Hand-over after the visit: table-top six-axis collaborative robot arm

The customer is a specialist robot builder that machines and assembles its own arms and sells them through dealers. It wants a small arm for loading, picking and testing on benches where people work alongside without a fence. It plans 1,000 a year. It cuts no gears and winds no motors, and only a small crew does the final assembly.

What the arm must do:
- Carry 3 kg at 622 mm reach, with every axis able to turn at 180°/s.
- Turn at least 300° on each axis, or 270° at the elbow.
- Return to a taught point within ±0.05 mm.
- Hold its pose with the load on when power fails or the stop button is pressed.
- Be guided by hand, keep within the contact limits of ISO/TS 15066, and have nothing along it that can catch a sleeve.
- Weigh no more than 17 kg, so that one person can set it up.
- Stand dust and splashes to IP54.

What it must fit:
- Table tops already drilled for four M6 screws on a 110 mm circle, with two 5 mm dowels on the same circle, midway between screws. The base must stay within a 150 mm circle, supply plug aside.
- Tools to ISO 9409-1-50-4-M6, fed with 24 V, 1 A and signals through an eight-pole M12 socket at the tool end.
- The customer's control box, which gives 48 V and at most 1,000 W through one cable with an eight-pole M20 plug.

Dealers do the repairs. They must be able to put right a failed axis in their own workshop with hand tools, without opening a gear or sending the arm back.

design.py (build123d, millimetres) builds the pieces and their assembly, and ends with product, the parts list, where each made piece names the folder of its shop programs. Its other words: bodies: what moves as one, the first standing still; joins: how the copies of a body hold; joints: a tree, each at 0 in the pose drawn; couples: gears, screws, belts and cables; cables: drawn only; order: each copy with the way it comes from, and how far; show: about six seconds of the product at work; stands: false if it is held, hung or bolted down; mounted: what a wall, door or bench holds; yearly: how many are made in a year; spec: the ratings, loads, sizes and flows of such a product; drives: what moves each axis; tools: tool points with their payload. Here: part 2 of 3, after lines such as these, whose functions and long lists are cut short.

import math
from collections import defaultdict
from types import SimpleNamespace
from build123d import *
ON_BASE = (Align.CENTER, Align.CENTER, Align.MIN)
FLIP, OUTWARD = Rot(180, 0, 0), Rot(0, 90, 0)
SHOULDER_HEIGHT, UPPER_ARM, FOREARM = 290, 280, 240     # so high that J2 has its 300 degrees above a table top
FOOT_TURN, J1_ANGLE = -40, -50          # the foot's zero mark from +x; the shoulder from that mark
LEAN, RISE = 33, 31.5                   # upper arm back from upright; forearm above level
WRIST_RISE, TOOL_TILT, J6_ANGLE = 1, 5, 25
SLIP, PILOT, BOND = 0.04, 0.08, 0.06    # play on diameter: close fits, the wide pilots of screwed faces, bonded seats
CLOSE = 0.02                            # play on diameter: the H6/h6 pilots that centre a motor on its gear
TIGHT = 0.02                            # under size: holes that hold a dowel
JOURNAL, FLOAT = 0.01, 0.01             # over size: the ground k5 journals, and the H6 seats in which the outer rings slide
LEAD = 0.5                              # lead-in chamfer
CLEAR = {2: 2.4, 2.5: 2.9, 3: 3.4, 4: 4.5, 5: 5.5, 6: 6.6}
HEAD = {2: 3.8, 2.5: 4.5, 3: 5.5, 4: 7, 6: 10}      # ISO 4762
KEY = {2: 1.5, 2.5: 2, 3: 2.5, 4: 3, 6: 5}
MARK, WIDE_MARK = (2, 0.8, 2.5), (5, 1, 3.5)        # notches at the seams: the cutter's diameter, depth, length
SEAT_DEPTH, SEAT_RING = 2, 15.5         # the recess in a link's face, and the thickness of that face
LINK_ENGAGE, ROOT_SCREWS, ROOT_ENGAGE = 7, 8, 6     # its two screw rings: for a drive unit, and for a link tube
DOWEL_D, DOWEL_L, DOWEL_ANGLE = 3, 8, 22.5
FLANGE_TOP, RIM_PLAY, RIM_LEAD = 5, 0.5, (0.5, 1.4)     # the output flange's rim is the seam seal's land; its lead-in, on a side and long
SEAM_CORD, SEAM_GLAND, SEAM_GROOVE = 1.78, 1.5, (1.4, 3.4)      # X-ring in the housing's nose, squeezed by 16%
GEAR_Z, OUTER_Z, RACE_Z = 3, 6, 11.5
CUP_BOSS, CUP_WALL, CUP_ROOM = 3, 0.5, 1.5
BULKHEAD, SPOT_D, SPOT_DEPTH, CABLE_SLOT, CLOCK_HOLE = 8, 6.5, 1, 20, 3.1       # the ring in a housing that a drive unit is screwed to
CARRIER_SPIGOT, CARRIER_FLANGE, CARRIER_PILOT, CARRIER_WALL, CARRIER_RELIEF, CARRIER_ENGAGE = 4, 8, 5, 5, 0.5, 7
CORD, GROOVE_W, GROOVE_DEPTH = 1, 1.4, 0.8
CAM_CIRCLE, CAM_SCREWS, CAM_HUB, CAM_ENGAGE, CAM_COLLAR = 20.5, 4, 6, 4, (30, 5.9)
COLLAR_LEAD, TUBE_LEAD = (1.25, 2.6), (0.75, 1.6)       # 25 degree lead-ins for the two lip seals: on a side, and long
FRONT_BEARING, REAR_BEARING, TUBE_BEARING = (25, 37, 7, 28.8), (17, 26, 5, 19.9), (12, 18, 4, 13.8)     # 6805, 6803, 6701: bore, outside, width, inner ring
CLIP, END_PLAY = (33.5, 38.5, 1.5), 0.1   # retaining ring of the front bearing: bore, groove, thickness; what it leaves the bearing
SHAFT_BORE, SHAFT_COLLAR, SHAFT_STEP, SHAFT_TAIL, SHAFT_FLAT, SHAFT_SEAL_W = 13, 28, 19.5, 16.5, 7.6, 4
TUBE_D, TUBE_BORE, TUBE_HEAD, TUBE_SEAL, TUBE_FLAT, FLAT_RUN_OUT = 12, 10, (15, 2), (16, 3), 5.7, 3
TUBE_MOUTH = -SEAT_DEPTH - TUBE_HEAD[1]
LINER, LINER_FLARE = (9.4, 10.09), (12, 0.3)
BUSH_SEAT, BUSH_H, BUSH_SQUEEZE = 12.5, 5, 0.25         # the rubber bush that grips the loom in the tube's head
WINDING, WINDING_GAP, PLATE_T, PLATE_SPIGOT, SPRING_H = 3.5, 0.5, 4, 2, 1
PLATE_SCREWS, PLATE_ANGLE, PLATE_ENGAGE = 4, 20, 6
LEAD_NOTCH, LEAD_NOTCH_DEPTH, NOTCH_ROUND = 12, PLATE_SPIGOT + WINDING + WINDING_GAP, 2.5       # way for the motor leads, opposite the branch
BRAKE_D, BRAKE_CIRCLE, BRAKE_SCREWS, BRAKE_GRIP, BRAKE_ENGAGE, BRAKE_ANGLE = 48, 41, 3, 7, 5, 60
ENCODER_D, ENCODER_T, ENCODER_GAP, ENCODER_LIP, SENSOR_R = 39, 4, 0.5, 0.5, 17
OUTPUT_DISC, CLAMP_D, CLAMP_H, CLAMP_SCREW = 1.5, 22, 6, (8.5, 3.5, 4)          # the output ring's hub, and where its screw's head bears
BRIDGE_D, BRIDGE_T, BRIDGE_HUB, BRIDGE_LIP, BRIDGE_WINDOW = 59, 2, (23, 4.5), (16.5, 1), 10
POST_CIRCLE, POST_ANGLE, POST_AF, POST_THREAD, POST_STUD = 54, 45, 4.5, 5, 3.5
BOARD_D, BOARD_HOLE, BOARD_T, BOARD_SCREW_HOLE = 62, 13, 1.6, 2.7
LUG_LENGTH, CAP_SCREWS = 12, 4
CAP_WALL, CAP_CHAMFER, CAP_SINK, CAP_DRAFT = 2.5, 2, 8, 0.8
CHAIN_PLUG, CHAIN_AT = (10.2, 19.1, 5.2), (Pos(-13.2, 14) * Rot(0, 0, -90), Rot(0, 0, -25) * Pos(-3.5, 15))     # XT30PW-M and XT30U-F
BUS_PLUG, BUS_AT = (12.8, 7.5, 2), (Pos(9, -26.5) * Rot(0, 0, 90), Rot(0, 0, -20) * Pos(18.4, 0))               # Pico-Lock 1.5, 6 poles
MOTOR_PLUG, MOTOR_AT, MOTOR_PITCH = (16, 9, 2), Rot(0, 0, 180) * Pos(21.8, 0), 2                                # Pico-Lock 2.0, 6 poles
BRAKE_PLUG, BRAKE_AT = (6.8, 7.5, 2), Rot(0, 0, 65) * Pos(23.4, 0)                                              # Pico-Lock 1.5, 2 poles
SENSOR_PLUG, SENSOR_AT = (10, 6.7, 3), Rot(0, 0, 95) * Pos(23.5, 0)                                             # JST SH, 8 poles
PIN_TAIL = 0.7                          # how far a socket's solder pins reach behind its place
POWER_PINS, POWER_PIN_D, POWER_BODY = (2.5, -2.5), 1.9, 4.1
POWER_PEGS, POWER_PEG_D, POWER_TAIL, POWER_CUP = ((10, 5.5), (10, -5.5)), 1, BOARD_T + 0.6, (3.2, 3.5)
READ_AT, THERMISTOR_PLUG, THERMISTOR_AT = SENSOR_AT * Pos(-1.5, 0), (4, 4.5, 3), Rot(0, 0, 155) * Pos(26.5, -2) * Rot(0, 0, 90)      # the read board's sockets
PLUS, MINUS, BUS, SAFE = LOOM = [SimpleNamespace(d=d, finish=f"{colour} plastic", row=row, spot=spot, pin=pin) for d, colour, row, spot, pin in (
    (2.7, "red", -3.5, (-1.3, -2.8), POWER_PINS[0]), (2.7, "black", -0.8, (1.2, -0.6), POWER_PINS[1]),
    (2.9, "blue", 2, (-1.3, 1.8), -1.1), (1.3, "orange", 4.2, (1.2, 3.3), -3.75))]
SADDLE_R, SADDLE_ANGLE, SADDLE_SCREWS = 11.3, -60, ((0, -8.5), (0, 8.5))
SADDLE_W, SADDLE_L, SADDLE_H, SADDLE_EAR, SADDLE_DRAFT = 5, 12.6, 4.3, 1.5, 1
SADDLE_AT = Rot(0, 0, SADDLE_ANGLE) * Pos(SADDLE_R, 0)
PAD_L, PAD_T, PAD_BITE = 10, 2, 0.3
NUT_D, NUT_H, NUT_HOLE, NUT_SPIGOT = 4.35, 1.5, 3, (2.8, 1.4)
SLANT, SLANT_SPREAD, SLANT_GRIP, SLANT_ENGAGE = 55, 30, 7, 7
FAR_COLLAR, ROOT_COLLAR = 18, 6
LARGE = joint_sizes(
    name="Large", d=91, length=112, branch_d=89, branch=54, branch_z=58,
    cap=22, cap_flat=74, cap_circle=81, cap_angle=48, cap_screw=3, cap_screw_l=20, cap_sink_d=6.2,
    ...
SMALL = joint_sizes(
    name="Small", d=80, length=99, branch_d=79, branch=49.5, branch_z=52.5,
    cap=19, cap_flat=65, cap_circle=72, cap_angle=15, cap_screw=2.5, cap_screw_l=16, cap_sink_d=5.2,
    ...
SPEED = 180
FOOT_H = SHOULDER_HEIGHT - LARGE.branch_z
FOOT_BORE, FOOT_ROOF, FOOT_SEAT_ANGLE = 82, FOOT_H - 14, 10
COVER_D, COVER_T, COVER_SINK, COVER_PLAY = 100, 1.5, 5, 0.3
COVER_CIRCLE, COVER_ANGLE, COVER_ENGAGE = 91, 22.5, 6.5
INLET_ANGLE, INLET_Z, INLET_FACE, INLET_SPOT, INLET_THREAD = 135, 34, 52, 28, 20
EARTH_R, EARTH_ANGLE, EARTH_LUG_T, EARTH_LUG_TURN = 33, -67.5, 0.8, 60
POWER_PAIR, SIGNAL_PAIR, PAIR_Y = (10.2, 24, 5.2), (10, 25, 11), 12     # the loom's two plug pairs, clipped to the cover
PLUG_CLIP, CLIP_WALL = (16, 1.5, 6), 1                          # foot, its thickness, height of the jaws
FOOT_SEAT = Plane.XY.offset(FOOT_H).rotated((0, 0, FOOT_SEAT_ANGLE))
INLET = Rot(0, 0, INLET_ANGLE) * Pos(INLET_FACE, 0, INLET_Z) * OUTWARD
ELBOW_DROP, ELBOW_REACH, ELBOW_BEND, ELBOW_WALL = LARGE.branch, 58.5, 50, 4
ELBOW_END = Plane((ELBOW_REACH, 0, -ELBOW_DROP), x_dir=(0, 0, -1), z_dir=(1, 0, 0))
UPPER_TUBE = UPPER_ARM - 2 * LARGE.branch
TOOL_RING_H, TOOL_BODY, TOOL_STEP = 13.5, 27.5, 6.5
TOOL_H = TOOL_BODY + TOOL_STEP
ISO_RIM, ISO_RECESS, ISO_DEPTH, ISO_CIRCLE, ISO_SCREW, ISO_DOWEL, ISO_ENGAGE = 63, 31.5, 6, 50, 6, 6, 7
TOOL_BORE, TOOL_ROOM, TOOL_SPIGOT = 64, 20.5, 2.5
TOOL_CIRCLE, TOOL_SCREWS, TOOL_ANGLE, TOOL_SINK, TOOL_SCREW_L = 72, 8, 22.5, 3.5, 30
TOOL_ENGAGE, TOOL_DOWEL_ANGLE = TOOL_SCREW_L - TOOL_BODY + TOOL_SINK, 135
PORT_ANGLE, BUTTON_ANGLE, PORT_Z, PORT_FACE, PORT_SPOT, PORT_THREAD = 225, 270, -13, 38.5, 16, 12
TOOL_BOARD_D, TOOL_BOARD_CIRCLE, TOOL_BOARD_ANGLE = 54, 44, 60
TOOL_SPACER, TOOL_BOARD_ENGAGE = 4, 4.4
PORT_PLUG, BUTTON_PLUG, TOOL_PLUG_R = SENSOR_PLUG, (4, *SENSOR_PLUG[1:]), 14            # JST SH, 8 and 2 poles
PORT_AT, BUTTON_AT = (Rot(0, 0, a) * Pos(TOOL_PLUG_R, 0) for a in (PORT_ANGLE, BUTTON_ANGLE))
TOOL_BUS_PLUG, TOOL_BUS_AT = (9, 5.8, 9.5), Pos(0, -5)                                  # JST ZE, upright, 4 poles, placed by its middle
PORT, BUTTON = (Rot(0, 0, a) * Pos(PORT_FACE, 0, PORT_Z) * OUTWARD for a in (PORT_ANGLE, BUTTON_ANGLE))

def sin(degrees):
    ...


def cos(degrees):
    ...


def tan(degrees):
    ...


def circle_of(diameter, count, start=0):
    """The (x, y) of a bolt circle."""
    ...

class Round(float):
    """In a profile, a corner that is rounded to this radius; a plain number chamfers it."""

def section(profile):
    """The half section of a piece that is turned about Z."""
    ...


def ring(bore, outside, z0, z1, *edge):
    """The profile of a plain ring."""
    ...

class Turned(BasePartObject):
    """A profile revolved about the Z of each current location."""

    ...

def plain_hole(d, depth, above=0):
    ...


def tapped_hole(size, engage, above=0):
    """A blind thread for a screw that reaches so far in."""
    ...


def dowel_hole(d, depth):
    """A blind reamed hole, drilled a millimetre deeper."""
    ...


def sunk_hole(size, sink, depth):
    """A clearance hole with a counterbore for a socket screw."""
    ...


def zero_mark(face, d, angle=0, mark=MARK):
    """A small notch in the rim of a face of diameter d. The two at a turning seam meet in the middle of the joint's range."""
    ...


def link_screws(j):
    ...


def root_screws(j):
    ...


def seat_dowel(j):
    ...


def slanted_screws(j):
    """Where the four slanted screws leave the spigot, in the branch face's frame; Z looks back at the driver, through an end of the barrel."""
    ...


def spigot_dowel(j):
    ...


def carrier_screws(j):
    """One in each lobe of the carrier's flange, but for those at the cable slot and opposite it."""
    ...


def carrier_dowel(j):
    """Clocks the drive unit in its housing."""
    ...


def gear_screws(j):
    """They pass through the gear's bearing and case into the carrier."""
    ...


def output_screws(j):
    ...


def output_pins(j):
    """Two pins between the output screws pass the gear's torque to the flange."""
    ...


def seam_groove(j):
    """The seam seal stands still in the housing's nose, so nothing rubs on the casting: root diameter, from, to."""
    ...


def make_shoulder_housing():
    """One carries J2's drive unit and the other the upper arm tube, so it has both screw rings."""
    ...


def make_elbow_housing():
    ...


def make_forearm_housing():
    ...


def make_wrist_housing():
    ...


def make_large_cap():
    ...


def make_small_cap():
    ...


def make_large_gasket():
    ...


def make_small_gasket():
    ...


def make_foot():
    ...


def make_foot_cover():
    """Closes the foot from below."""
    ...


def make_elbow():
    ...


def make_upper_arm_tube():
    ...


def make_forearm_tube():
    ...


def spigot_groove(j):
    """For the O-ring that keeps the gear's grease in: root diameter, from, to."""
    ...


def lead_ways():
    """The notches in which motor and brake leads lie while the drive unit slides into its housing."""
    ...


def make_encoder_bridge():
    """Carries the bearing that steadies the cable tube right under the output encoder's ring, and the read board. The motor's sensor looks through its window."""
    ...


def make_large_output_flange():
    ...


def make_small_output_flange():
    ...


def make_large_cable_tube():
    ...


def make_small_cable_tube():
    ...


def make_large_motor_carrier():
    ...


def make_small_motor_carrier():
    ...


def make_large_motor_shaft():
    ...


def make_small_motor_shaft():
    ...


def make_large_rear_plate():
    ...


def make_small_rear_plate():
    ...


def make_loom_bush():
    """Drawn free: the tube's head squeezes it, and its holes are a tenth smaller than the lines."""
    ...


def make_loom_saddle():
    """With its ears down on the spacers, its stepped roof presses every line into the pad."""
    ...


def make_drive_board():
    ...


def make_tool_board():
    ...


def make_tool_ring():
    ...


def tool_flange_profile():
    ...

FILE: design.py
def make_tool_flange():
    with BuildPart() as body:
        revolve(section(tool_flange_profile()), Axis.Z)
        zero_mark(Plane.XY, SMALL.d, mark=WIDE_MARK)
        with Locations(Pos(0, 0, -TOOL_H) * FLIP):
            with PolarLocations(ISO_CIRCLE / 2, 4, 45):
                tapped_hole(ISO_SCREW, ISO_ENGAGE)
            with Locations((ISO_CIRCLE / 2, 0)):
                dowel_hole(ISO_DOWEL, ISO_ENGAGE)
        # its own screws and dowel, the board's screws, the tool port and the button
        with Locations(*(Pos(x, y, -TOOL_BODY) * FLIP for x, y in circle_of(TOOL_CIRCLE, TOOL_SCREWS, TOOL_ANGLE))):
            sunk_hole(3, TOOL_SINK, TOOL_BODY)
        with PolarLocations(TOOL_CIRCLE / 2, 1, TOOL_DOWEL_ANGLE):
            dowel_hole(DOWEL_D + SLIP, DOWEL_L / 2 + 0.5)
        with Locations((0, 0, -TOOL_ROOM)), PolarLocations(TOOL_BOARD_CIRCLE / 2, 3, TOOL_BOARD_ANGLE):
            tapped_hole(2.5, TOOL_BOARD_ENGAGE)
        with Locations(PORT, BUTTON):
            plain_hole(PORT_SPOT, 0, above=3)
            plain_hole(PORT_THREAD, 10)
    return body.part


# ================================================================ bought pieces
def turned(profile):
    with BuildPart() as body:
        revolve(section(profile), Axis.Z)
    return body.part


def socket_head(top, size, depth):
    with Locations((0, 0, top - depth)):
        add(hexagon(size, depth), mode=Mode.SUBTRACT)


def hexagon(across_flats, height):
    with BuildPart() as body:
        with BuildSketch():
            RegularPolygon(across_flats / 2, 6, major_radius=False)
        extrude(amount=height)
    return body.part


def shank(size, length):
    return [(0, -length), (size / 2, -length, 0.12 * size)]


def make_screw(size, length):
    """ISO 4762."""
    with BuildPart() as body:
        revolve(section([*shank(size, length), (size / 2, 0), (HEAD[size] / 2, 0), (HEAD[size] / 2, size, 0.09 * size), (0, size)]), Axis.Z)
        socket_head(size, KEY[size], 0.55 * size)
    return body.part


def make_set_screw():
    """ISO 4026 M2.5 x 4."""
    with BuildPart() as body:
        revolve(section([*shank(2.5, 4), (1.25, 0), (0, 0)]), Axis.Z)
        socket_head(0, 1.3, 1.5)
    return body.part


def make_dowel():
    """ISO 2338."""
    return turned([(0, 0), (DOWEL_D / 2, 0, 0.3), (DOWEL_D / 2, DOWEL_L, 0.3), (0, DOWEL_L)])


def make_post(length, stud):
    """Hexagon standoff M2.5, with a stud below and a thread above."""
    with BuildPart() as body:
        add(hexagon(POST_AF, length))
        revolve(section([*shank(2.5, stud), (1.25, 0), (0, 0)]), Axis.Z)
        with Locations((0, 0, length)):
            plain_hole(2.5, POST_THREAD)
    return body.part


def ball_track(sizes, play):
    """The parting of a ball bearing, upward; the balls are drawn with the inner ring"""
    _, _, width, land = sizes
    r, ball = land / 2 + play, width / 4
    return [(r, 0), (r, width / 2 - ball), (r + ball, width / 2, Round(0.8 * ball)), (r, width / 2 + ball), (r, width)]


def make_ball_bearing_inner(sizes):
    bore, _, width, _ = sizes
    return turned([(bore / 2, 0, 0.3), *ball_track(sizes, 0), (bore / 2, width, 0.3)])


def make_ball_bearing_outer(sizes):
    _, outside, width, _ = sizes
    return turned([(outside / 2, 0, 0.3), (outside / 2, width, 0.3), *ball_track(sizes, 0.06)[::-1]])


def raceway(j, play):
    """The parting of the gear unit's crossed roller bearing, upward; the rollers, which are preloaded, are drawn with the inner ring"""
    r, depth = j.roller_pitch / 2 + play, j.roller * sin(45)
    return [(r, RACE_Z - depth), (r + depth, RACE_Z), (r, RACE_Z + depth)]


def make_main_bearing_inner(j):
    """The gear unit's output. Its maker centres the cup on it; the screws inside the unit aren't drawn"""
    r, bore = j.roller_pitch / 2, (TUBE_D - CLOSE + BOND) / 2
    with BuildPart() as body:
        revolve(section([(bore, GEAR_Z, 0.3), (r, GEAR_Z, LEAD), *raceway(j, 0), (r, j.cup_z), (bore, j.cup_z)]), Axis.Z)
        with Locations(*(Pos(x, y, GEAR_Z) * FLIP for x, y in output_screws(j))):
            plain_hole(j.output_screw, j.output_engage + 1.5)
        with Locations(*(Pos(x, y, GEAR_Z) * FLIP for x, y in output_pins(j))):
            plain_hole(DOWEL_D - TIGHT, DOWEL_L / 2)
    return body.part


def make_main_bearing_outer(j):
    bore, step, r, room, top = j.roller_pitch / 2 + 0.06, j.gear_step / 2, j.gear_d / 2, j.cup_d / 2 + CUP_ROOM, OUTER_Z + j.race_w
    with BuildPart() as body:
        revolve(section([(bore, OUTER_Z), (step, OUTER_Z, LEAD), (step, j.gear_head_z), (r, j.gear_head_z, 0.3), (r, top), (room, top), (room, j.cup_z - 0.5),
                         (bore, j.cup_z - 0.5), *raceway(j, 0.06)[::-1]]), Axis.Z)
        with Locations((0, 0, top)), Locations(*gear_screws(j)):
            plain_hole(CLEAR[3], j.race_w)
    return body.part


def make_lip_seal(shaft, outside, width):
    """The lip is drawn a tenth into its shaft, and the rubber rim a tenth into its seat."""
    r, rim, lip = shaft / 2, outside / 2 + 0.1, (outside - shaft) / 6
    return turned([(r + lip / 2, 0), (rim, 0, 0.3), (rim, width, 0.5), (rim - lip, width), (rim - lip, width / 3), (r + 1.2 * lip, width / 3),
                   (r + lip, 0.85 * width), (r - 0.12, 0.75 * width), (r - 0.12, 0.6 * width)])


def make_seam_seal(j):
    """An X-ring, drawn free: the output flange's rim squeezes it."""
    r, half, waist, lobe = seam_groove(j)[0] / 2 - SEAM_CORD / 2, SEAM_CORD / 2, 0.38 * SEAM_CORD, 0.25 * SEAM_CORD
    quarter = [(waist, 0), (half, lobe), (half, half, 0.2), (lobe, half)]
    return turned([(r + u * cos(a) - v * sin(a), u * sin(a) + v * cos(a), *edge) for a in range(0, 360, 90) for u, v, *edge in quarter])


def make_retaining_ring():
    bore, groove, thickness = CLIP
    with BuildPart() as body:
        revolve(section(ring(bore, groove, 0, thickness)), Axis.Z, revolution_arc=330)
    return body.part


def make_o_ring(bore):
    with BuildPart() as body:
        Torus((bore + CORD) / 2, CORD / 2)
    return body.part


def make_cable_liner(j):
    """Its flared end lies between the loom's bush and the floor of its seat, so it can't creep out."""
    (bore, outside), (flare, lip), start = LINER, LINER_FLARE, TUBE_MOUTH + BUSH_H
    return turned([(bore / 2, start), (flare / 2, start), (flare / 2, start + lip), (outside / 2, start + lip), (outside / 2, j.tube_end), (bore / 2, j.tube_end)])


def make_flexspline(j):
    """The flexible cup. It is drawn round and without its teeth"""
    r, floor, bore = j.cup_d / 2, 1, SHAFT_BORE / 2
    return turned([(bore, 0), (j.cup_boss / 2, 0), (j.cup_boss / 2, floor), (r - 0.4, floor, Round(1.5)), (r - 0.4, j.cup_length - j.spline_w - 1),
                   (r, j.cup_length - j.spline_w), (r, j.cup_length), (r - 0.4 - CUP_WALL, j.cup_length), (r - 0.4 - CUP_WALL, floor + CUP_WALL, Round(1)),
                   (j.cup_boss / 2, floor + CUP_WALL), (j.cup_boss / 2, CUP_BOSS), (bore, CUP_BOSS)])


def make_circular_spline(j):
    """With the gear unit's case, whose H6 recess centres the motor."""
    r, room, teeth, recess, base = j.gear_d / 2, j.cup_d / 2 + CUP_ROOM, j.cup_d / 2 + 0.05, j.gear_recess / 2, OUTER_Z + j.race_w
    with BuildPart() as body:
        revolve(section([(room, base), (r, base), (r, j.carrier_z, 0.3), (recess, j.carrier_z, LEAD), (recess, j.web_z), (teeth, j.web_z),
                         (teeth, j.web_z - j.spline_w), (room, j.web_z - j.spline_w)]), Axis.Z)
        with Locations((0, 0, j.carrier_z)), Locations(*gear_screws(j)):
            plain_hole(CLEAR[3], j.carrier_z - base)
    return body.part


def make_wave_generator(j):
    """Its collar centres it on the motor shaft, backs the front bearing, and is the hard, ground land of the shaft seal."""
    # The oval cam and its flexible ball bearing are drawn as one round piece
    r, w, nose = j.cup_d / 2 - 0.45 - CUP_WALL, j.spline_w, (FRONT_BEARING[0] + JOURNAL + FLOAT) / 2
    land, end, (cone, cone_l) = CAM_COLLAR[0] / 2, CAM_COLLAR[1], COLLAR_LEAD
    with BuildPart() as body:
        revolve(section([(SHAFT_BORE / 2, -CAM_HUB), (r - 3.6, -CAM_HUB), (r - 3.6, 1 - w), (r - 1, 1 - w), (r - 1, -w), (r, -w, 0.3), (r, 0, 0.3), (land, 0),
                         (land, end - cone_l, Round(1)), (land - cone, end), (nose, end, 0.3), (nose, 0), (SHAFT_BORE / 2, 0)]), Axis.Z)
        with PolarLocations(CAM_CIRCLE / 2, CAM_SCREWS):
            plain_hole(CLEAR[2], CAM_HUB)
    return body.part


def make_stator(j):
    """Twelve wound teeth in a laminated ring; z = 0 is the face of the stack."""
    r, bore = (j.stator_d - BOND) / 2, j.stator_bore / 2
    with BuildPart() as body:
        revolve(section(ring(2 * bore, 2 * r, 0, j.stack, LEAD)), Axis.Z)
        with BuildSketch(Plane.XY.offset(-WINDING)):
            with PolarLocations(0, 12):
                Polygon(*((radius * cos(a), radius * sin(a)) for radius, a in ((bore + 1.5, -13), (r - 1.5, -14), (r - 1.5, 14), (bore + 1.5, 13))), align=None)
        extrude(amount=j.stack + 2 * WINDING)
        with PolarLocations(bore, 12, 15):
            Box(2.4, 1, j.stack, align=ON_BASE, mode=Mode.SUBTRACT)
    return body.part


def make_rotor(j):
    """Ten magnets on a steel yoke."""
    r = j.stator_bore / 2 - 0.5
    with BuildPart() as body:
        revolve(section(ring(FRONT_BEARING[0], 2 * r, 0, j.stack, LEAD)), Axis.Z)
        with PolarLocations(r, 10):
            Box(2.4, 1.2, j.stack, align=ON_BASE, mode=Mode.SUBTRACT)
    return body.part


def make_brake_body(j):
    """Pressure plate, then the room for the disc, then armature and magnet."""
    r, hole, disc = BRAKE_D / 2, SHAFT_TAIL / 2 + 2.5, BRAKE_CIRCLE / 2 - 2.5
    with BuildPart() as body:
        revolve(section([(hole, 0), (r, 0), (r, 1.5), (r - 1, 1.5), (r - 1, 3.5), (r, 3.5), (r, j.brake, LEAD), (hole, j.brake),
                         (hole, 3.5), (disc, 3.5), (disc, 1.5), (hole, 1.5)]), Axis.Z)
        with Locations((0, 0, j.brake)), PolarLocations(BRAKE_CIRCLE / 2, BRAKE_SCREWS, BRAKE_ANGLE):
            sunk_hole(2.5, j.brake - BRAKE_GRIP, j.brake)
    return body.part


def make_brake_disc():
    """Friction disc on a hub with a flat in its bore. Without current, springs in the brake clamp it; it is drawn released"""
    hub, disc = SHAFT_TAIL / 2 + 2, BRAKE_CIRCLE / 2 - 3
    with BuildPart() as body:
        revolve(section([(0, 0.5), (hub, 0.5), (hub, 1.6), (disc, 1.6), (disc, 3.4), (hub, 3.4), (hub, 7), (0, 7)]), Axis.Z)
        with BuildSketch():
            Circle(SHAFT_TAIL / 2)
            split(bisect_by=Plane.YZ.offset(SHAFT_FLAT + SLIP / 2), keep=Keep.BOTTOM)
        extrude(amount=7, mode=Mode.SUBTRACT)
    return body.part


MOTOR_RING_SCREW_Z = (ENCODER_T - ENCODER_LIP) / 2


def make_motor_encoder_ring():
    """A magnetic track on an aluminium hub. Its lip rests on the shaft's end and sets the read gap; a set screw bears on the flat."""
    r, bore, lip, under_lip = ENCODER_D / 2, SHAFT_TAIL / 2, SHAFT_BORE / 2 + 0.5, ENCODER_T - ENCODER_LIP
    with BuildPart() as body:
        revolve(section([(bore, 0, 0.3), (r, 0, 0.3), (r, ENCODER_T, 0.3), (lip, ENCODER_T), (lip, under_lip), (bore, under_lip)]), Axis.Z)
        with Locations(Pos(r, 0, MOTOR_RING_SCREW_Z) * OUTWARD):
            plain_hole(2.5, r)
    return body.part


CLAMP = Pos(CLAMP_SCREW) * Rot(-90, 0, 0)


def make_output_encoder_ring():
    """A magnetic track on a slit clamp hub with a flat in its bore. Its boss rests on the tube bearing's inner ring and sets the read gap."""
    r, hub, boss, slit = ENCODER_D / 2, CLAMP_D / 2, TUBE_BEARING[3] / 2 - 0.1, 0.5
    with BuildPart() as body:
        revolve(section([(0, -ENCODER_LIP), (boss, -ENCODER_LIP), (boss, 0), (r, 0, 0.3), (r, OUTPUT_DISC, 0.3), (hub, OUTPUT_DISC), (hub, CLAMP_H, 0.3), (0, CLAMP_H)]), Axis.Z)
        with BuildSketch(Plane.XY.offset(OUTPUT_DISC)):
            Circle(TUBE_D / 2)
            split(bisect_by=Plane.YZ.offset(-TUBE_FLAT - CLOSE / 2))
        extrude(amount=CLAMP_H, mode=Mode.SUBTRACT)
        with Locations((0, 0, OUTPUT_DISC)):
            plain_hole(TUBE_D, OUTPUT_DISC + ENCODER_LIP)
            Box(hub, CLAMP_D, slit, align=(Align.MIN, Align.CENTER, Align.MIN), mode=Mode.SUBTRACT)
            Box(hub, 2 * slit, CLAMP_H, align=(Align.MIN, Align.CENTER, Align.MIN), mode=Mode.SUBTRACT)
        with Locations(CLAMP):
            plain_hole(2, CLAMP_D)
            plain_hole(CLEAR[2], CLAMP_SCREW[1])
            plain_hole(HEAD[2] + 0.4, 0, above=hub)
    return body.part


def make_read_board():
    """The motor's sensor below; above, two opposed sensors for the output, whose mean is free of the ring's run-out, and the sockets of its cable and of the thermistor."""
    sensor, height = (5, 6), BRIDGE_LIP[1] + TUBE_BEARING[2] + ENCODER_LIP - ENCODER_GAP - BRIDGE_T - BOARD_T
    with BuildPart() as body:
        with BuildSketch():
            Circle(BRIDGE_D / 2)
            Circle(BRIDGE_HUB[0] / 2 + 0.1, mode=Mode.SUBTRACT)
            with PolarLocations(POST_CIRCLE / 2, 4, POST_ANGLE):
                Circle(BOARD_SCREW_HOLE / 2, mode=Mode.SUBTRACT)
            add(lead_ways(), mode=Mode.SUBTRACT)
        extrude(amount=BOARD_T)
        with Locations((0, 0, -BRIDGE_T)), PolarLocations(SENSOR_R, 1, 90):
            Box(*sensor, BRIDGE_T, align=ON_BASE)
        with Locations((0, 0, BOARD_T)):
            with PolarLocations(SENSOR_R, 2):
                Box(*sensor, height, align=ON_BASE)
            for at, plug in ((READ_AT, SENSOR_PLUG), (THERMISTOR_AT, THERMISTOR_PLUG)):
                with Locations(at):
                    add(make_plug(*plug))
    return body.part


def make_plug(width, length, height, start=-PIN_TAIL):
    """x runs along its length. Only the socket is soldered, and the keyed plug pulls out; the two are drawn as one block"""
    with BuildPart() as body:
        with Locations((start, 0)):
            Box(length - start, width, height, align=(Align.MIN, Align.CENTER, Align.MIN))
        chamfer(body.edges().filter_by(Axis.X).group_by(Axis.Z)[-1].sort_by(Axis.Y)[0], min(length, height) / 4)
    return body.part


def make_chain_plug():
    """An XT30 pair, from the socket's bent pins to the plug's solder cups. Pins and pegs are cropped, to clear the encoder's hub."""
    _, length, height = CHAIN_PLUG
    pin, peg, (cup_d, cup_l) = POWER_PIN_D / 2 - 0.15, POWER_PEG_D / 2 - 0.1, POWER_CUP
    with BuildPart() as body:
        add(make_plug(*CHAIN_PLUG, POWER_BODY))
        with Locations(*((0, y, -POWER_TAIL) for y in POWER_PINS)):
            Cylinder(pin, POWER_TAIL + height / 2 + pin, align=ON_BASE)
        with Locations(*(Pos(0, y, height / 2) * OUTWARD for y in POWER_PINS)):
            Turned([(0, 0), (pin - 0.05, 0), (pin - 0.05, length), (cup_d / 2, length), (cup_d / 2, length + cup_l), (0, length + cup_l)])
        with Locations(*POWER_PEGS):
            Box(2, 2.4, height / 2, align=ON_BASE)
            Cylinder(peg, BOARD_T, align=(Align.CENTER, Align.CENTER, Align.MAX))
    return body.part


def make_plug_pair(width, length, height):
    return make_plug(width, length / 2, height, -length / 2)


def make_plug_clip():
    """Its two jaws are drawn a little closer than the plug pair that they grip."""
    size, base, jaws = PLUG_CLIP
    with BuildPart() as body:
        Box(size, size, base, align=ON_BASE)
        with Locations((0, 0, base)), GridLocations(0, SIGNAL_PAIR[0] - 0.2 + CLIP_WALL, 1, 2):
            Box(size / 2, CLIP_WALL, jaws, align=ON_BASE)
    return body.part


def make_saddle_spacer():
    (spigot, deep), r = NUT_SPIGOT, NUT_D / 2
    return turned([(1, -deep), (spigot / 2, -deep), (spigot / 2, 0), (r, 0), (r, NUT_H), (1, NUT_H)])


def make_saddle_pad():
    with BuildPart() as body:
        Box(SADDLE_W, PAD_L, PAD_T, align=ON_BASE)
    return body.part


def make_panel_part(thread, inside, collar, nose, proud):
    """A socket or button that screws into a wall: a collar at z = 0, the thread and its terminals below."""
    return turned([(0, -inside - 3), (thread / 2 - 2, -inside - 3), (thread / 2 - 2, -inside), (thread / 2, -inside, LEAD), (thread / 2, 0),
                   (collar / 2, 0), (collar / 2, 2, LEAD), (nose / 2, 2), (nose / 2, proud, LEAD), (0, proud)])


def make_socket(thread, inside, collar, nose, proud, poles):
    with BuildPart() as body:
        add(make_panel_part(thread, inside, collar, nose, proud))
        with Locations((0, 0, proud)):
            Turned(ring(nose - 5, nose - 3, -5, 0), Mode.SUBTRACT)
            with PolarLocations(nose / 2 - 4.2, poles):
                plain_hole(nose / 12, 5)
    return body.part


def make_earth_lug():
    with BuildPart() as body:
        with BuildSketch():
            Circle(3.5)
            Rectangle(10, 3.5, align=(Align.MAX, Align.CENTER))
            Circle(CLEAR[3] / 2, mode=Mode.SUBTRACT)
        extrude(amount=EARTH_LUG_T)
        with Locations((-8, 0, 0)):
            Box(4, 3.5, 3, align=ON_BASE)
    return body.part


# ================================================================ where everything stands
def heading(degrees):
    """A direction in the arm's plane, above +x."""
    return Vector(cos(degrees), 0, sin(degrees))


def frame(origin, x_dir, z_dir):
    return Plane(origin, x_dir, z_dir).location


BACK, UP = Vector(0, 1, 0), Vector(0, 0, 1)
ALONG_UPPER, ALONG_FOREARM, ALONG_WRIST = heading(90 + LEAN), heading(RISE), heading(WRIST_RISE)
TOOL_UP = heading(90 + WRIST_RISE) * cos(TOOL_TILT) - BACK * sin(TOOL_TILT)
WRIST_OFFSET = SMALL.branch_z + SMALL.branch
AT_J2 = UP * SHOULDER_HEIGHT
AT_J3 = AT_J2 + ALONG_UPPER * UPPER_ARM
AT_J4 = AT_J3 + ALONG_FOREARM * FOREARM
AT_J5 = AT_J4 + BACK * WRIST_OFFSET
AT_J6 = AT_J5 + ALONG_WRIST * WRIST_OFFSET

FOOT = Rot(0, 0, FOOT_TURN)
IN_FOOT = FOOT * Rot(0, 0, INLET_ANGLE)
EARTH = FOOT * Rot(0, 0, EARTH_ANGLE) * Pos(EARTH_R, 0, FOOT_ROOF) * Rot(0, 0, EARTH_LUG_TURN) * FLIP
H1 = frame(UP * FOOT_H, BACK, UP)
H2 = frame(AT_J2 + BACK * LARGE.branch, ALONG_UPPER, BACK)
H3 = frame(AT_J3 + BACK * LARGE.branch, -ALONG_UPPER, BACK)
H4 = frame(AT_J4 + BACK * SMALL.branch_z, -ALONG_FOREARM, -BACK)
H5 = frame(AT_J5 + ALONG_WRIST * SMALL.branch_z, -BACK, -ALONG_WRIST)
H6 = frame(AT_J6 - TOOL_UP * SMALL.branch_z, -ALONG_WRIST, TOOL_UP)
UPPER = H2 * LARGE.branch_face.location
ELBOW = frame(AT_J3 + BACK * ELBOW_DROP, ALONG_FOREARM, BACK)
FORE = ELBOW * ELBOW_END.location
TOOL_RING = H6 * Rot(0, 0, J6_ANGLE)
TOOL = TOOL_RING * Pos(0, 0, -TOOL_RING_H)
TOOL_BOARD = TOOL * Pos(0, 0, TOOL_SPACER - TOOL_ROOM)


def axis(name, j, case, case_body, link, link_body, sense, drawn, limit, bush_turn=0):
    """One axis: its housing and its output link, each with place and body. It is drawn so far from the middle of its range of +-limit. The loom's bush is turned as the lines arrive."""
    return SimpleNamespace(name=name, j=j, case=case, case_body=case_body, link=link, link_body=link_body, rotor=f"{name} rotor",
                           sense=sense, range=[-limit - drawn, limit - drawn], bush=link * Rot(0, 0, bush_turn) * Pos(0, 0, TUBE_MOUTH))


# sense: 1 where the housing is the moving link, -1 where the output is. Each axis points toward its cap.
# The limits are the controller's, which also keeps the links clear of each other. It counts J2 and J4 from -265 to +85: +-175 about the stretched arm.
J1, J2, J3, J4, J5, J6 = AXES = (
    axis("J1", LARGE, H1, "shoulder", FOOT * FOOT_SEAT.location, "base", 1, J1_ANGLE, 175, INLET_ANGLE - FOOT_SEAT_ANGLE),
    axis("J2", LARGE, H2, "upper arm", H1 * LARGE.branch_face.location, "shoulder", 1, -LEAN, 175),
    axis("J3", LARGE, H3, "upper arm", ELBOW, "forearm", -1, 90 + LEAN - RISE, 150, 180),
    axis("J4", SMALL, H4, "forearm", H5 * SMALL.branch_face.location, "wrist 1", -1, WRIST_RISE - RISE, 175),
    axis("J5", SMALL, H5, "wrist 1", H6 * SMALL.branch_face.location, "wrist 2", -1, 90 - TOOL_TILT, 175),
    axis("J6", SMALL, H6, "wrist 2", TOOL_RING, "tool", -1, J6_ANGLE, 175, 180))

PLACES, BODIES, JOINS, DRIVES, COUPLES = defaultdict(list), defaultdict(list), [], [], []


def point(place, *at):
    return [round(v, 3) for v in (place * Pos(*at)).position]


def way(place, *along):
    return [round(v, 6) for v in (place * Pos(*along)).position - place.position]


def copy(piece, body, place):
    PLACES[piece].append(place)
    BODIES[body].append(f"{piece}-{len(PLACES[piece])}")
    return BODIES[body][-1]


def step(copies, place, travel):
    """These copies come along the Z of place: from above, or from below if travel is negative."""
    return {"put": copies, "from": way(place, 0, 0, math.copysign(1, travel)), "travel": abs(travel)}


def fit(piece, body, place, travel, join=None, to=None):
    """Adds one copy, joined to another if so named, and gives its step."""
    name = copy(piece, body, place)
    if join:
        JOINS.append([name, to, join])
    return step([name], place, travel)


def first(piece, body, place):
    return {"put": [copy(piece, body, place)]}


def named(a_step):
    return a_step["put"][0]


def screws(size, length, body, place, spots, z, down=True, travel=30):
    """A ring of socket screws whose heads bear at height z."""
    # Every screw goes in with medium thread locker, but those of the caps: these go in dry, M3 to 0.25 N m and M2.5 to 0.14 N m. No join says so
    places = [place * Pos(x, y, z) * (Rot(0, 0, 0) if down else FLIP) for x, y in spots]
    return step([copy(f"Screw M{size}x{length:g}", body, at) for at in places], places[0], travel)


def group(name, steps, place, travel):
    return [{"group": name, "steps": steps}, step([f"@{name}"], place, travel)]


def dowel_step(body, place, spot, z, into, travel=10):
    """A dowel is pressed half way into a face at height z."""
    return fit("Dowel 3x8", body, place * Pos(*spot, z - DOWEL_L / 2), travel, "press", into)


def motor_steps(a):
    """The motor is built on its carrier, with the wave generator on its shaft."""
    j, fixed, rotor = a.j, a.case_body, a.rotor
    at = lambda z: a.case * Pos(0, 0, z)
    carrier = first(f"{j.name} motor carrier", fixed, a.case)
    front = [copy("Front bearing outer", fixed, at(j.front_z)), copy("Front bearing inner", rotor, at(j.front_z))]
    stator = fit(f"{j.name} stator", fixed, at(j.stack_z), 40, "glue", named(carrier))
    shaft = first(f"{j.name} motor shaft", rotor, a.case)
    magnets = fit(f"{j.name} rotor", rotor, at(j.stack_z), 60, "glue", named(shaft))
    rear = [copy("Rear bearing outer", fixed, at(j.rear_z)), copy("Rear bearing inner", rotor, at(j.rear_z))]
    seal = fit("Tube seal", rotor, at(j.web_z + TUBE_SEAL[1]) * FLIP, 10, "press", named(shaft))
    generator = fit(f"{j.name} wave generator", rotor, at(j.web_z), -30)
    JOINS.extend([[front[1], named(shaft), "press"], [rear[1], named(shaft), "press"]])
    DRIVES.append({"joint": a.name, "by": [named(stator), named(magnets)], "rated": j.rated, "peak": j.peak, "speed": SPEED, "brake": True})
    a.generator = named(generator)
    return [carrier, step(front, a.case, -30), fit("Retaining ring", fixed, at(j.front_z - CLIP[2]), -15), stator,
            *group(f"{a.name} shaft", [shaft, magnets, step(rear, a.case, 40), seal], a.case, 60),
            fit("Wave spring", fixed, at(j.rear_z + REAR_BEARING[2]), 30),
            fit(f"{j.name} rear plate", fixed, a.case, 40),
            screws(2.5, PLATE_T + PLATE_ENGAGE, fixed, a.case, circle_of(j.plate_circle, PLATE_SCREWS, PLATE_ANGLE), j.brake_z),
            fit("Shaft seal", fixed, at(j.carrier_nose + SHAFT_SEAL_W) * FLIP, 15, "press", named(carrier)),
            generator, screws(2, CAM_HUB + CAM_ENGAGE, rotor, a.case, circle_of(CAM_CIRCLE, CAM_SCREWS), j.web_z - CAM_HUB, down=False),
            fit(f"{j.name} O-ring", fixed, at(j.carrier_z - CARRIER_SPIGOT / 2), -15),
            dowel_step(fixed, a.case, carrier_dowel(j), j.bulkhead_z, named(carrier), 45)]


def encoder_steps(a):
    """The bridge finds its place by the cable tube, and the upper posts then hold it there."""
    j, fixed, output, posts = a.j, a.case_body, a.link_body, circle_of(POST_CIRCLE, 4, POST_ANGLE)
    at = lambda z: a.case * Pos(0, 0, z)
    bridge = first("Encoder bridge", fixed, at(j.bridge_z))
    bearing = [copy(f"Tube bearing {part}", body, at(j.bridge_z + BRIDGE_LIP[1])) for part, body in (("outer", fixed), ("inner", output))]
    JOINS.append([bearing[0], named(bridge), "press"])
    on_tube = a.link * Pos(0, 0, j.output_ring_z)
    return [fit("Motor encoder ring", a.rotor, at(j.motor_ring_z), 25),
            fit("Set screw", a.rotor, at(j.motor_ring_z + MOTOR_RING_SCREW_Z) * Pos(SHAFT_FLAT + 4, 0) * OUTWARD, 20),
            step([copy(f"{j.name} post", fixed, at(j.brake_z) * Pos(x, y)) for x, y in posts], a.case, 10),
            *group(f"{a.name} bridge", [bridge, step(bearing, a.case, 10)], a.case, 20),
            fit("Read board", fixed, at(j.sensor_z), 20),
            fit("Output encoder ring", output, on_tube, 15, "clamp", a.tube),
            screws(2, 8, output, on_tube * CLAMP, [(0, 0)], 0),
            step([copy("Board post", fixed, at(j.sensor_z + BOARD_T) * Pos(x, y)) for x, y in posts], a.case, 15)]


def unit_steps(a):
    """A drive unit is built, greased, wired and run in on the bench, and is changed as a whole."""
    j, fixed, output = a.j, a.case_body, a.link_body
    # The gear unit comes with its cup centred in its bearing and in mesh. The cable tube goes in first, so that the tube seal meets its end in the open, greased and over a fitting sleeve.
    # The wave generator is turned into the cup by the shaft's tail, before the brake is on.
    inner, cup = copy(f"{j.name} main bearing inner", output, a.link), copy(f"{j.name} flexspline", output, a.link * Pos(0, 0, j.cup_z))
    gear = {"put": [inner, cup, copy(f"{j.name} main bearing outer", fixed, a.case), copy(f"{j.name} circular spline", fixed, a.case)]}
    motor = group(f"{a.name} motor", motor_steps(a), a.case, j.tube_end - j.cup_z)
    COUPLES.append({"follows": a.rotor, "drive": a.name, "ratio": a.sense * j.ratio, "between": [a.generator, cup], "unit": True})
    tube = fit(f"{j.name} cable tube", output, a.link, -j.tube_end - 15, "glue", inner)
    a.tube = named(tube)
    return [gear, tube, *motor, screws(3, j.gear_screw_l, fixed, a.case, gear_screws(j), j.gear_head_z, down=False, travel=60),
            *(dowel_step(output, a.link, spot, GEAR_Z, inner, -10) for spot in output_pins(j)),
            fit(f"{j.name} output flange", output, a.link, -15),
            screws(j.output_screw, SEAT_DEPTH + GEAR_Z + j.output_engage, output, a.link, output_screws(j), -SEAT_DEPTH, down=False),
            step([copy(f"{j.name} {part}", body, a.case * Pos(0, 0, j.brake_z)) for part, body in (("brake", fixed), ("brake disc", a.rotor))], a.case, 40),
            screws(2.5, BRAKE_GRIP + BRAKE_ENGAGE, fixed, a.case, circle_of(BRAKE_CIRCLE, BRAKE_SCREWS, BRAKE_ANGLE), j.brake_z + BRAKE_GRIP),
            *encoder_steps(a), fit(f"{j.name} cable liner", output, a.link, -j.tube_end - 15, "press", a.tube),
            fit("Loom bush", output, a.bush, -10, "press", a.tube)]


def housing_steps(piece, a):
    """The greased seam seal is laid into the nose's groove."""
    return [first(piece, a.case_body, a.case), fit(f"{a.j.name} seam seal", a.case_body, a.case * Pos(0, 0, sum(SEAM_GROOVE) / 2), -10)]

def output_steps(a, link):
    """The drive unit is screwed to the link that it drives, its output turned so that the screws lie under the carrier's scallops."""
    # Link seats, spigots, the tool flange's face and the foot cover get a film of sealant, which isn't listed as a join
    j = a.j
    return [dowel_step(a.link_body, a.link, seat_dowel(j), -SEAT_DEPTH, link), *group(f"{a.name} unit", unit_steps(a), a.link, 20),
            screws(3, SEAT_DEPTH + FLANGE_TOP + LINK_ENGAGE, a.link_body, a.link, link_screws(j), FLANGE_TOP, travel=j.top)]


def board_steps(a):
    under = a.case * Pos(0, 0, a.j.board_z)
    board, top = first("Drive board", a.case_body, under), under * Pos(0, 0, BOARD_T)
    soldered = [*(("Chain plug", at) for at in CHAIN_AT), *(("Bus plug", at) for at in BUS_AT), ("Motor plug", MOTOR_AT), ("Brake plug", BRAKE_AT),
                ("Encoder plug", SENSOR_AT), *(("Saddle spacer", SADDLE_AT * Pos(spot)) for spot in SADDLE_SCREWS)]
    return [board, *(fit(piece, a.case_body, top * at, 10, "solder", named(board)) for piece, at in soldered),
            fit("Saddle pad", a.case_body, top * SADDLE_AT, 10, "glue", named(board))]


def closing_steps(a):
    """With the drive unit in its housing, one ring of screws holds it; board, saddle and cap follow, and all plugs go in above the rim."""
    j = a.j
    saddle = a.case * Pos(0, 0, j.board_z + BOARD_T + NUT_H) * SADDLE_AT
    return [screws(3, BULKHEAD - SPOT_DEPTH + CARRIER_ENGAGE, a.case_body, a.case, carrier_screws(j), j.spot_z, travel=j.length),
            *group(f"{a.name} board", board_steps(a), a.case, 30),
            screws(2.5, 5, a.case_body, a.case, circle_of(POST_CIRCLE, 4, POST_ANGLE), j.board_z + BOARD_T),
            fit("Loom saddle", a.case_body, saddle, 15), screws(2, 4, a.case_body, saddle, SADDLE_SCREWS, SADDLE_EAR),
            fit(f"{j.name} gasket", a.case_body, a.case * Pos(0, 0, j.length), 30),
            fit(f"{j.name} cap", a.case_body, a.case, 30),
            screws(j.cap_screw, j.cap_screw_l, a.case_body, a.case, circle_of(j.cap_circle, CAP_SCREWS, j.cap_angle), j.top - CAP_SINK)]


def tube_steps(tube, root, seat, a, case_piece):
    """A link tube is screwed to its seat through its own length; then the next housing, still empty, is drawn against its end."""
    j, body, face = a.j, a.case_body, a.case * a.j.branch_face.location
    case = housing_steps(case_piece, a)
    return [dowel_step(body, root, seat_dowel(j), -SEAT_DEPTH, seat), fit(tube, body, root, 20),
            screws(j.root_screw, SEAT_DEPTH + ROOT_COLLAR + ROOT_ENGAGE, body, root, root_screws(j), ROOT_COLLAR, travel=UPPER_TUBE + 20),
            *group(f"{a.name} housing", [*case, dowel_step(body, face, spigot_dowel(j), 0, named(case[0]))], root, 30),
            *(fit("Slanted screw", body, face * at * Pos(0, 0, SLANT_GRIP), 140) for at in slanted_screws(j))]


def cover_steps():
    """The loom's plug pairs are mated in the open, below the foot, and clipped to the cover."""
    cover = first("Foot cover", "base", FOOT * Pos(0, 0, COVER_SINK - COVER_T))
    steps = [cover]
    for pair, y in (("Power plug pair", -PAIR_Y), ("Signal plug pair", PAIR_Y)):
        clip = fit("Plug clip", "base", IN_FOOT * Pos(0, y, COVER_SINK), 10, "glue", named(cover))
        steps += [clip, fit(pair, "base", IN_FOOT * Pos(0, y, COVER_SINK + PLUG_CLIP[1]), 10, "clamp", named(clip))]
    return steps


def foot_steps():
    """The plugs on J1's loom pass the foot's window, so the cover goes on last."""
    foot = first("Foot", "base", FOOT)
    return [foot, fit("Inlet socket", "base", FOOT * INLET, 30), fit("Earth lug", "base", EARTH, FOOT_ROOF + 12),
            screws(3, 8, "base", EARTH, [(0, 0)], EARTH_LUG_T, travel=FOOT_ROOF + 12),
            *output_steps(J1, named(foot)), *group("foot cover", cover_steps(), FOOT, -30),
            screws(3, 8, "base", FOOT, circle_of(COVER_CIRCLE, 4, COVER_ANGLE), COVER_SINK - COVER_T, down=False)]


def tool_steps():
    flange, board = first("Tool flange", "tool", TOOL), first("Tool board", "tool", TOOL_BOARD)
    spots = circle_of(TOOL_BOARD_CIRCLE, 3, TOOL_BOARD_ANGLE)
    sockets = [("Tool bus plug", TOOL_BUS_AT), ("Port plug", PORT_AT), ("Button plug", BUTTON_AT)]
    return [flange, step([copy("Board spacer", "tool", TOOL * Pos(x, y, -TOOL_ROOM)) for x, y in spots], TOOL, 30),
            *group("tool board", [board, *(fit(piece, "tool", TOOL_BOARD * Pos(0, 0, BOARD_T) * at, 10, "solder", named(board)) for piece, at in sockets)], TOOL, 30),
            screws(2.5, BOARD_T + TOOL_SPACER + TOOL_BOARD_ENGAGE, "tool", TOOL_BOARD, spots, BOARD_T),
            fit("Tool port", "tool", TOOL * PORT, 20), fit("Guide button", "tool", TOOL * BUTTON, 20)]


def order():
    """Each drive unit goes on its link while that is still empty; then housing and unit slide together."""
    steps = foot_steps()
    case = housing_steps("Shoulder housing", J1)
    steps += [*group("shoulder", [*case, *output_steps(J2, named(case[0]))], H1, LARGE.top), *closing_steps(J1)]
    case = housing_steps("Shoulder housing", J2)
    steps += [*group("upper arm", [*case, *tube_steps("Upper arm tube", UPPER, named(case[0]), J3, "Elbow housing")], H2, LARGE.top), *closing_steps(J2)]
    elbow = first("Elbow", "forearm", ELBOW)
    steps += [*group("forearm", [elbow, *tube_steps("Forearm tube", FORE, named(elbow), J4, "Forearm housing"), *output_steps(J3, named(elbow))], H3, -LARGE.top),
              *closing_steps(J3)]
    for driver, driven in ((J4, J5), (J5, J6)):
        case = housing_steps("Wrist housing", driven)
        steps += [*group(driven.case_body, [*case, *output_steps(driver, named(case[0]))], driver.case, -SMALL.top), *closing_steps(driver)]
    tool_ring = first("Tool ring", "tool", TOOL_RING)
    dowel = dowel_step("tool", TOOL, circle_of(TOOL_CIRCLE, 1, TOOL_DOWEL_ANGLE)[0], 0, named(tool_ring), -10)
    return [*steps, *group("tool ring", [tool_ring, dowel, *output_steps(J6, named(tool_ring))], H6, -SMALL.top), *closing_steps(J6),
            *group("tool flange", tool_steps(), TOOL, -20),
            screws(3, TOOL_SCREW_L, "tool", TOOL, circle_of(TOOL_CIRCLE, TOOL_SCREWS, TOOL_ANGLE), TOOL_SINK - TOOL_BODY, down=False, travel=40)]


ORDER = order()

# ================================================================ wiring
PHASE_D, PHASE_WIRES, THERMISTOR_D, BRAKE_LEAD_D, SENSOR_LEAD_D = 1.4, 6, 1.2, 1.4, 1.6
LOOP_Y, LOOP_TURN = -12.2, 210          # beyond the saddle the power wires turn back round this point, so that their plug can be drawn
FOOT_LOOP, TOOL_LOOP = (26, 44, 62), 16.5       # service loops: half width and the two heights in the foot, half width in the tool ring
# Twisted pairs are drawn as one wire each, and the blue cable keeps its jacket up to its plug
# Each drive unit gets its length of the loom on the bench, plugs on and tested. These plugs pass the board's hole, the bulkhead's slot and the foot's window.
# Bush and saddle grip it at the two ends of the cable tube, so the joint's twist stays between them and reaches no plug.


def run(body, place, d, *corners):
    """The points of a wire along straight legs, with bends of three diameters' radius."""
    corners, radius = [Vector(c) for c in corners], 3 * d + 0.05
    legs = [(b - a).normalized() for a, b in zip(corners, corners[1:])]
    points = [(corners[0], legs[0])]
    for corner, come, go in zip(corners[1:], legs, legs[1:]):
        half = come.get_angle(go) / 2
        reach = max(radius * tan(half), d)
        middle = [(corner + (go - come).normalized() * radius * (1 / cos(half) - 1), (come + go).normalized())] if half > 20 else []
        points += [(corner - come * reach, come), *middle, (corner + go * reach, go)]
    points.append((corners[-1], legs[-1]))
    apart = [p for p, after in zip(points, points[1:]) if (after[0] - p[0]).length > 0.1] + points[-1:]
    return [[body, point(place, at), way(place, along)] for at, along in apart]


def heading_x(body, place):
    return [body, point(place, 0, 0, 0), way(place, 1, 0, 0)]


def back(points):
    return [[body, at, [-v for v in along]] for body, at, along in points[::-1]]


def plug_mouth(j, line, side):
    """Where a line leaves the drive board's plug for the cable tube (0) or for the branch (1)."""
    top = Pos(0, 0, j.board_z + BOARD_T)
    if line in (PLUS, MINUS):
        return top * CHAIN_AT[side] * Pos(CHAIN_PLUG[1] + POWER_CUP[1], line.pin, CHAIN_PLUG[2] / 2)
    return top * BUS_AT[side] * Pos(BUS_PLUG[1], line.pin, line.d / 2 + 0.4)


def through_branch(a, line):
    """From its plug over the board's flat, down beside the motor, through the bulkhead's slot and out through the branch."""
    j, (u, v), mouth = a.j, line.spot, plug_mouth(a.j, line, 1)
    start, out, x = mouth.position, Vector(way(mouth, 1, 0, 0)), j.bore / 2 - 2.2
    rim = start + out * (math.sqrt((j.bore / 2 - 1.6) ** 2 - start.cross(out).Z ** 2) - start.dot(out))
    return run(a.case_body, a.case, line.d, start, rim, rim - UP * 14, (x, -line.row, rim.Z - 35), (x, -line.row, j.branch_z + u), (j.branch + TUBE_MOUTH, -v, j.branch_z + u))


def through_tube(a, line):
    """From the bush up the cable tube, whose length takes the joint's twist, under the saddle and on to its plug."""
    j, body, (u, v), height = a.j, a.case_body, line.spot, PAD_T - PAD_BITE + min(line.d, PLUS.d) / 2
    board = a.case * Pos(0, 0, j.board_z + BOARD_T) * Rot(0, 0, SADDLE_ANGLE)
    turn, free = (board.inverse() * a.bush).orientation.Z, j.board_z - TUBE_MOUTH - 20
    twist = [[a.link_body if k < 3 else body, point(a.bush * Rot(0, 0, -turn * k / 4), u, v, BUSH_H + free * k / 4), way(a.case, 0, 0, 1)] for k in range(4)]
    leave = Vector(SADDLE_R + SADDLE_W / 2, line.row, height)
    points, mouth = twist + run(body, board, line.d, (u, v, -14), (u, (v + 3 * line.row) / 4, height), leave), a.case * plug_mouth(j, line, 0)
    if line in (PLUS, MINUS):
        loop = board * Pos(leave.X, LOOP_Y, BUS_PLUG[2] + line.d / 2)
        points += [heading_x(body, loop * Rot(0, 0, -LOOP_TURN * k / 4) * Pos(0, line.row - LOOP_Y)) for k in range(1, 5)]
        return points + back([heading_x(body, mouth)])
    come, chord = Vector(points[-1][2]), (mouth.position - Vector(points[-1][1])).normalized()
    return points + [[body, point(mouth, 0, 0, 0), way(Pos(), 2 * come.dot(chord) * chord - come)]]


def in_foot(line):
    """The inlet's lead and the end of J1's loom. Both are long enough for their plug pair to come out of the foot with the cover."""
    (u, v), (side, low, high), y = line.spot, FOOT_LOOP, math.copysign(PAIR_Y, line.row) - line.pin
    end, z = (POWER_PAIR if line in (PLUS, MINUS) else SIGNAL_PAIR)[1] / 2, COVER_SINK + PLUG_CLIP[1] + POWER_PAIR[2] / 2
    return (run("base", IN_FOOT, line.d, (INLET_FACE - 15, line.row, INLET_Z), (-side, y, INLET_Z), (-side, y, z), (-end, y, z)),
            run("base", IN_FOOT, line.d, (end, y, z), (side, y, z), (side, y, low), (-side, line.row, low), (-side, line.row, high), (u, line.row, high), (u, v, FOOT_H + TUBE_MOUTH)))


def in_tool():
    """One turn of slack in the tool ring: the tool flange is plugged while it is held 80 mm off."""
    x, y, _ = point(TOOL_RING.inverse() * J6.bush, *BUS.spot, 0)
    plug = (TOOL_RING.inverse() * TOOL_BOARD * TOOL_BUS_AT * Pos(0, 0, BOARD_T + TOOL_BUS_PLUG[2])).position
    high, low, far = plug.Z + 3 * BUS.d + 0.1, TUBE_MOUTH - 3 * BUS.d - 0.1, TOOL_LOOP + x
    return run("tool", TOOL_RING, BUS.d, plug, (plug.X, plug.Y, high), (far, plug.Y, high), (far, TOOL_LOOP, high), (-TOOL_LOOP, TOOL_LOOP, low),
               (-TOOL_LOOP, y, low), (x, y, low), (x, y, TUBE_MOUTH))


def chain(line):
    """One line of the daisy chain, leg by leg from the inlet to J6's board. Only the blue cable goes on to the tool board."""
    (u, v), (lead, tail) = line.spot, in_foot(line)
    half_twist = [["upper arm", point(UPPER * Rot(0, 0, 90 * k), 0, 1.5 * line.row, UPPER_TUBE * (k + 1) / 4), way(UPPER, 0, 0, 1)] for k in range(3)]
    elbow = run("forearm", ELBOW, ELBOW_BEND / 4, (ELBOW_REACH, -v, -ELBOW_DROP - u), (-u, -v, -ELBOW_DROP - u), (-u, -v, TUBE_MOUTH))
    return [lead, tail + through_tube(J1, line), through_branch(J1, line) + through_tube(J2, line),
            through_branch(J2, line) + half_twist + back(through_branch(J3, line)),
            back(through_branch(J4, line) + elbow + through_tube(J3, line)),
            *(back(through_branch(outer, line) + through_tube(a, line)) for a, outer in ((J4, J5), (J5, J6))),
            *([back(in_tool() + through_tube(J6, line))] if line is BUS else [])]


def joint_leads(a):
    """Motor and brake leads rise through their notches in bridge and read board. Only their free ends, which stand straight while the unit goes in, loop round the drive board's rim."""
    j, body = a.j, a.case_body
    winding, notch, read_top = (j.stator_d / 2 - 3.2, j.stack_z + j.stack + WINDING / 2), j.stator_d / 2 + 2.5, j.sensor_z + BOARD_T

    def lead(d, at, plug, start, rise=None, y=0, lane=0):
        mouth, top = at.position.length + plug[1], j.board_z + BOARD_T + plug[2] / 2
        (r, z), rim = start, mouth + 3 * d + 0.4
        below = [(rise, lane, z), (rise, lane, top - 11.5), (rim, lane, top - 7)] if rise else [(rim, lane, z)]
        return run(body, a.case * Rot(0, 0, at.orientation.Z), d, (r, lane, z), *below, (rim, lane, top), (mouth, y, top))

    pins, lane = [MOTOR_PITCH * (k - (PHASE_WIRES - 1) / 2) for k in range(PHASE_WIRES)], LEAD_NOTCH / 2 - 1.6
    socket = (THERMISTOR_AT * Pos(THERMISTOR_PLUG[1], 0, read_top + 2.2)).position
    return [*((PHASE_D, "yellow plastic", lead(PHASE_D, MOTOR_AT, MOTOR_PLUG, winding, notch, y, 0.75 * y + 0.8)) for y in pins),
            (THERMISTOR_D, "white plastic", run(body, a.case, THERMISTOR_D, (-winding[0], lane, winding[1]), (-notch, lane, winding[1]), (-notch, lane, socket.Z), socket)),
            (BRAKE_LEAD_D, "black plastic", lead(BRAKE_LEAD_D, BRAKE_AT, BRAKE_PLUG, (BRAKE_D / 2, j.brake_z + BRAKE_GRIP), BRAKE_D / 2 + 4.3)),
            (SENSOR_LEAD_D, "grey plastic", lead(SENSOR_LEAD_D, SENSOR_AT, SENSOR_PLUG, (READ_AT.position.length + SENSOR_PLUG[1], read_top + SENSOR_PLUG[2] / 2)))]


def cables():
    wires = [(line.d, line.finish, leg) for line in LOOM for leg in chain(line)]
    wires += [wire for a in AXES for wire in joint_leads(a)]
    lug, turn = (point(IN_FOOT.inverse() * EARTH, -reach, 0, 1.8) for reach in (10, 28))
    wires.append((MINUS.d, "green plastic", run("base", IN_FOOT, MINUS.d, (INLET_FACE - 15, 0, INLET_Z - 4), (10, 0, INLET_Z - 6), (*turn[:2], INLET_Z - 6), turn, lug)))
    for d, angle, y in ((2.4, PORT_ANGLE, 0), (1, BUTTON_ANGLE, -1), (1, BUTTON_ANGLE, 1)):
        at = TOOL * Rot(0, 0, angle)
        ends = ((PORT_FACE - 9, y, PORT_Z - 0.3), (TOOL_PLUG_R + PORT_PLUG[1], y, TOOL_SPACER - TOOL_ROOM + BOARD_T + PORT_PLUG[2] / 2))
        wires.append((d, "grey plastic", [["tool", point(at, end), way(at, -1, 0, 0)] for end in ends]))
    return [{"d": d, "finish": finish, "through": through} for d, finish, through in wires]


def copies(name, piece):
    return [place * piece for place in PLACES[name]]


if __name__ == "__main__":
    assembly = Compound(children=[
        *copies("Foot", make_foot()),  # Foot
        *copies("Foot cover", make_foot_cover()),  # Foot cover
        *copies("Shoulder housing", make_shoulder_housing()),  # Shoulder housing
        *copies("Upper arm tube", make_upper_arm_tube()),  # Upper arm tube
        *copies("Elbow housing", make_elbow_housing()),  # Elbow housing
        *copies("Elbow", make_elbow()),  # Elbow
        *copies("Forearm tube", make_forearm_tube()),  # Forearm tube
        *copies("Forearm housing", make_forearm_housing()),  # Forearm housing
        *copies("Wrist housing", make_wrist_housing()),  # Wrist housing
        *copies("Tool ring", make_tool_ring()),  # Tool ring
        *copies("Tool flange", make_tool_flange()),  # Tool flange
        *copies("Drive board", make_drive_board()),  # Drive board
        *copies("Tool board", make_tool_board()),  # Tool board
        *copies("Encoder bridge", make_encoder_bridge()),  # Encoder bridge
        *copies("Loom bush", make_loom_bush()),  # Loom bush
        *copies("Loom saddle", make_loom_saddle()),  # Loom saddle
        *copies("Large cap", make_large_cap()),  # Large cap
        *copies("Large gasket", make_large_gasket()),  # Large gasket
        *copies("Large output flange", make_large_output_flange()),  # Large output flange
        *copies("Large cable tube", make_large_cable_tube()),  # Large cable tube
        *copies("Large motor carrier", make_large_motor_carrier()),  # Large motor carrier
        *copies("Large motor shaft", make_large_motor_shaft()),  # Large motor shaft
        *copies("Large rear plate", make_large_rear_plate()),  # Large rear plate
        *copies("Large main bearing inner", make_main_bearing_inner(LARGE)),  # Large main bearing inner
        *copies("Large main bearing outer", make_main_bearing_outer(LARGE)),  # Large main bearing outer
        *copies("Large flexspline", make_flexspline(LARGE)),  # Large flexspline
        *copies("Large circular spline", make_circular_spline(LARGE)),  # Large circular spline
        *copies("Large wave generator", make_wave_generator(LARGE)),  # Large wave generator
        *copies("Large stator", make_stator(LARGE)),  # Large stator
        *copies("Large rotor", make_rotor(LARGE)),  # Large rotor
        *copies("Large brake", make_brake_body(LARGE)),  # Large brake
        *copies("Large brake disc", make_brake_disc()),  # Large brake disc
        *copies("Large seam seal", make_seam_seal(LARGE)),  # Large seam seal
        *copies("Large O-ring", make_o_ring(spigot_groove(LARGE)[0])),  # Large O-ring
        *copies("Large cable liner", make_cable_liner(LARGE)),  # Large cable liner
        *copies("Large post", make_post(LARGE.post, POST_STUD)),  # Large post
        *copies("Small cap", make_small_cap()),  # Small cap
        *copies("Small gasket", make_small_gasket()),  # Small gasket
        *copies("Small output flange", make_small_output_flange()),  # Small output flange
        *copies("Small cable tube", make_small_cable_tube()),  # Small cable tube
        *copies("Small motor carrier", make_small_motor_carrier()),  # Small motor carrier
        *copies("Small motor shaft", make_small_motor_shaft()),  # Small motor shaft
        *copies("Small rear plate", make_small_rear_plate()),  # Small rear plate
        *copies("Small main bearing inner", make_main_bearing_inner(SMALL)),  # Small main bearing inner
        *copies("Small main bearing outer", make_main_bearing_outer(SMALL)),  # Small main bearing outer
        *copies("Small flexspline", make_flexspline(SMALL)),  # Small flexspline
        *copies("Small circular spline", make_circular_spline(SMALL)),  # Small circular spline
        *copies("Small wave generator", make_wave_generator(SMALL)),  # Small wave generator
        *copies("Small stator", make_stator(SMALL)),  # Small stator
        *copies("Small rotor", make_rotor(SMALL)),  # Small rotor
        *copies("Small brake", make_brake_body(SMALL)),  # Small brake
        *copies("Small brake disc", make_brake_disc()),  # Small brake disc
        *copies("Small seam seal", make_seam_seal(SMALL)),  # Small seam seal
        *copies("Small O-ring", make_o_ring(spigot_groove(SMALL)[0])),  # Small O-ring
        *copies("Small cable liner", make_cable_liner(SMALL)),  # Small cable liner
        *copies("Small post", make_post(SMALL.post, POST_STUD)),  # Small post
        *copies("Front bearing inner", make_ball_bearing_inner(FRONT_BEARING)),  # Front bearing inner
        *copies("Front bearing outer", make_ball_bearing_outer(FRONT_BEARING)),  # Front bearing outer
        *copies("Rear bearing inner", make_ball_bearing_inner(REAR_BEARING)),  # Rear bearing inner
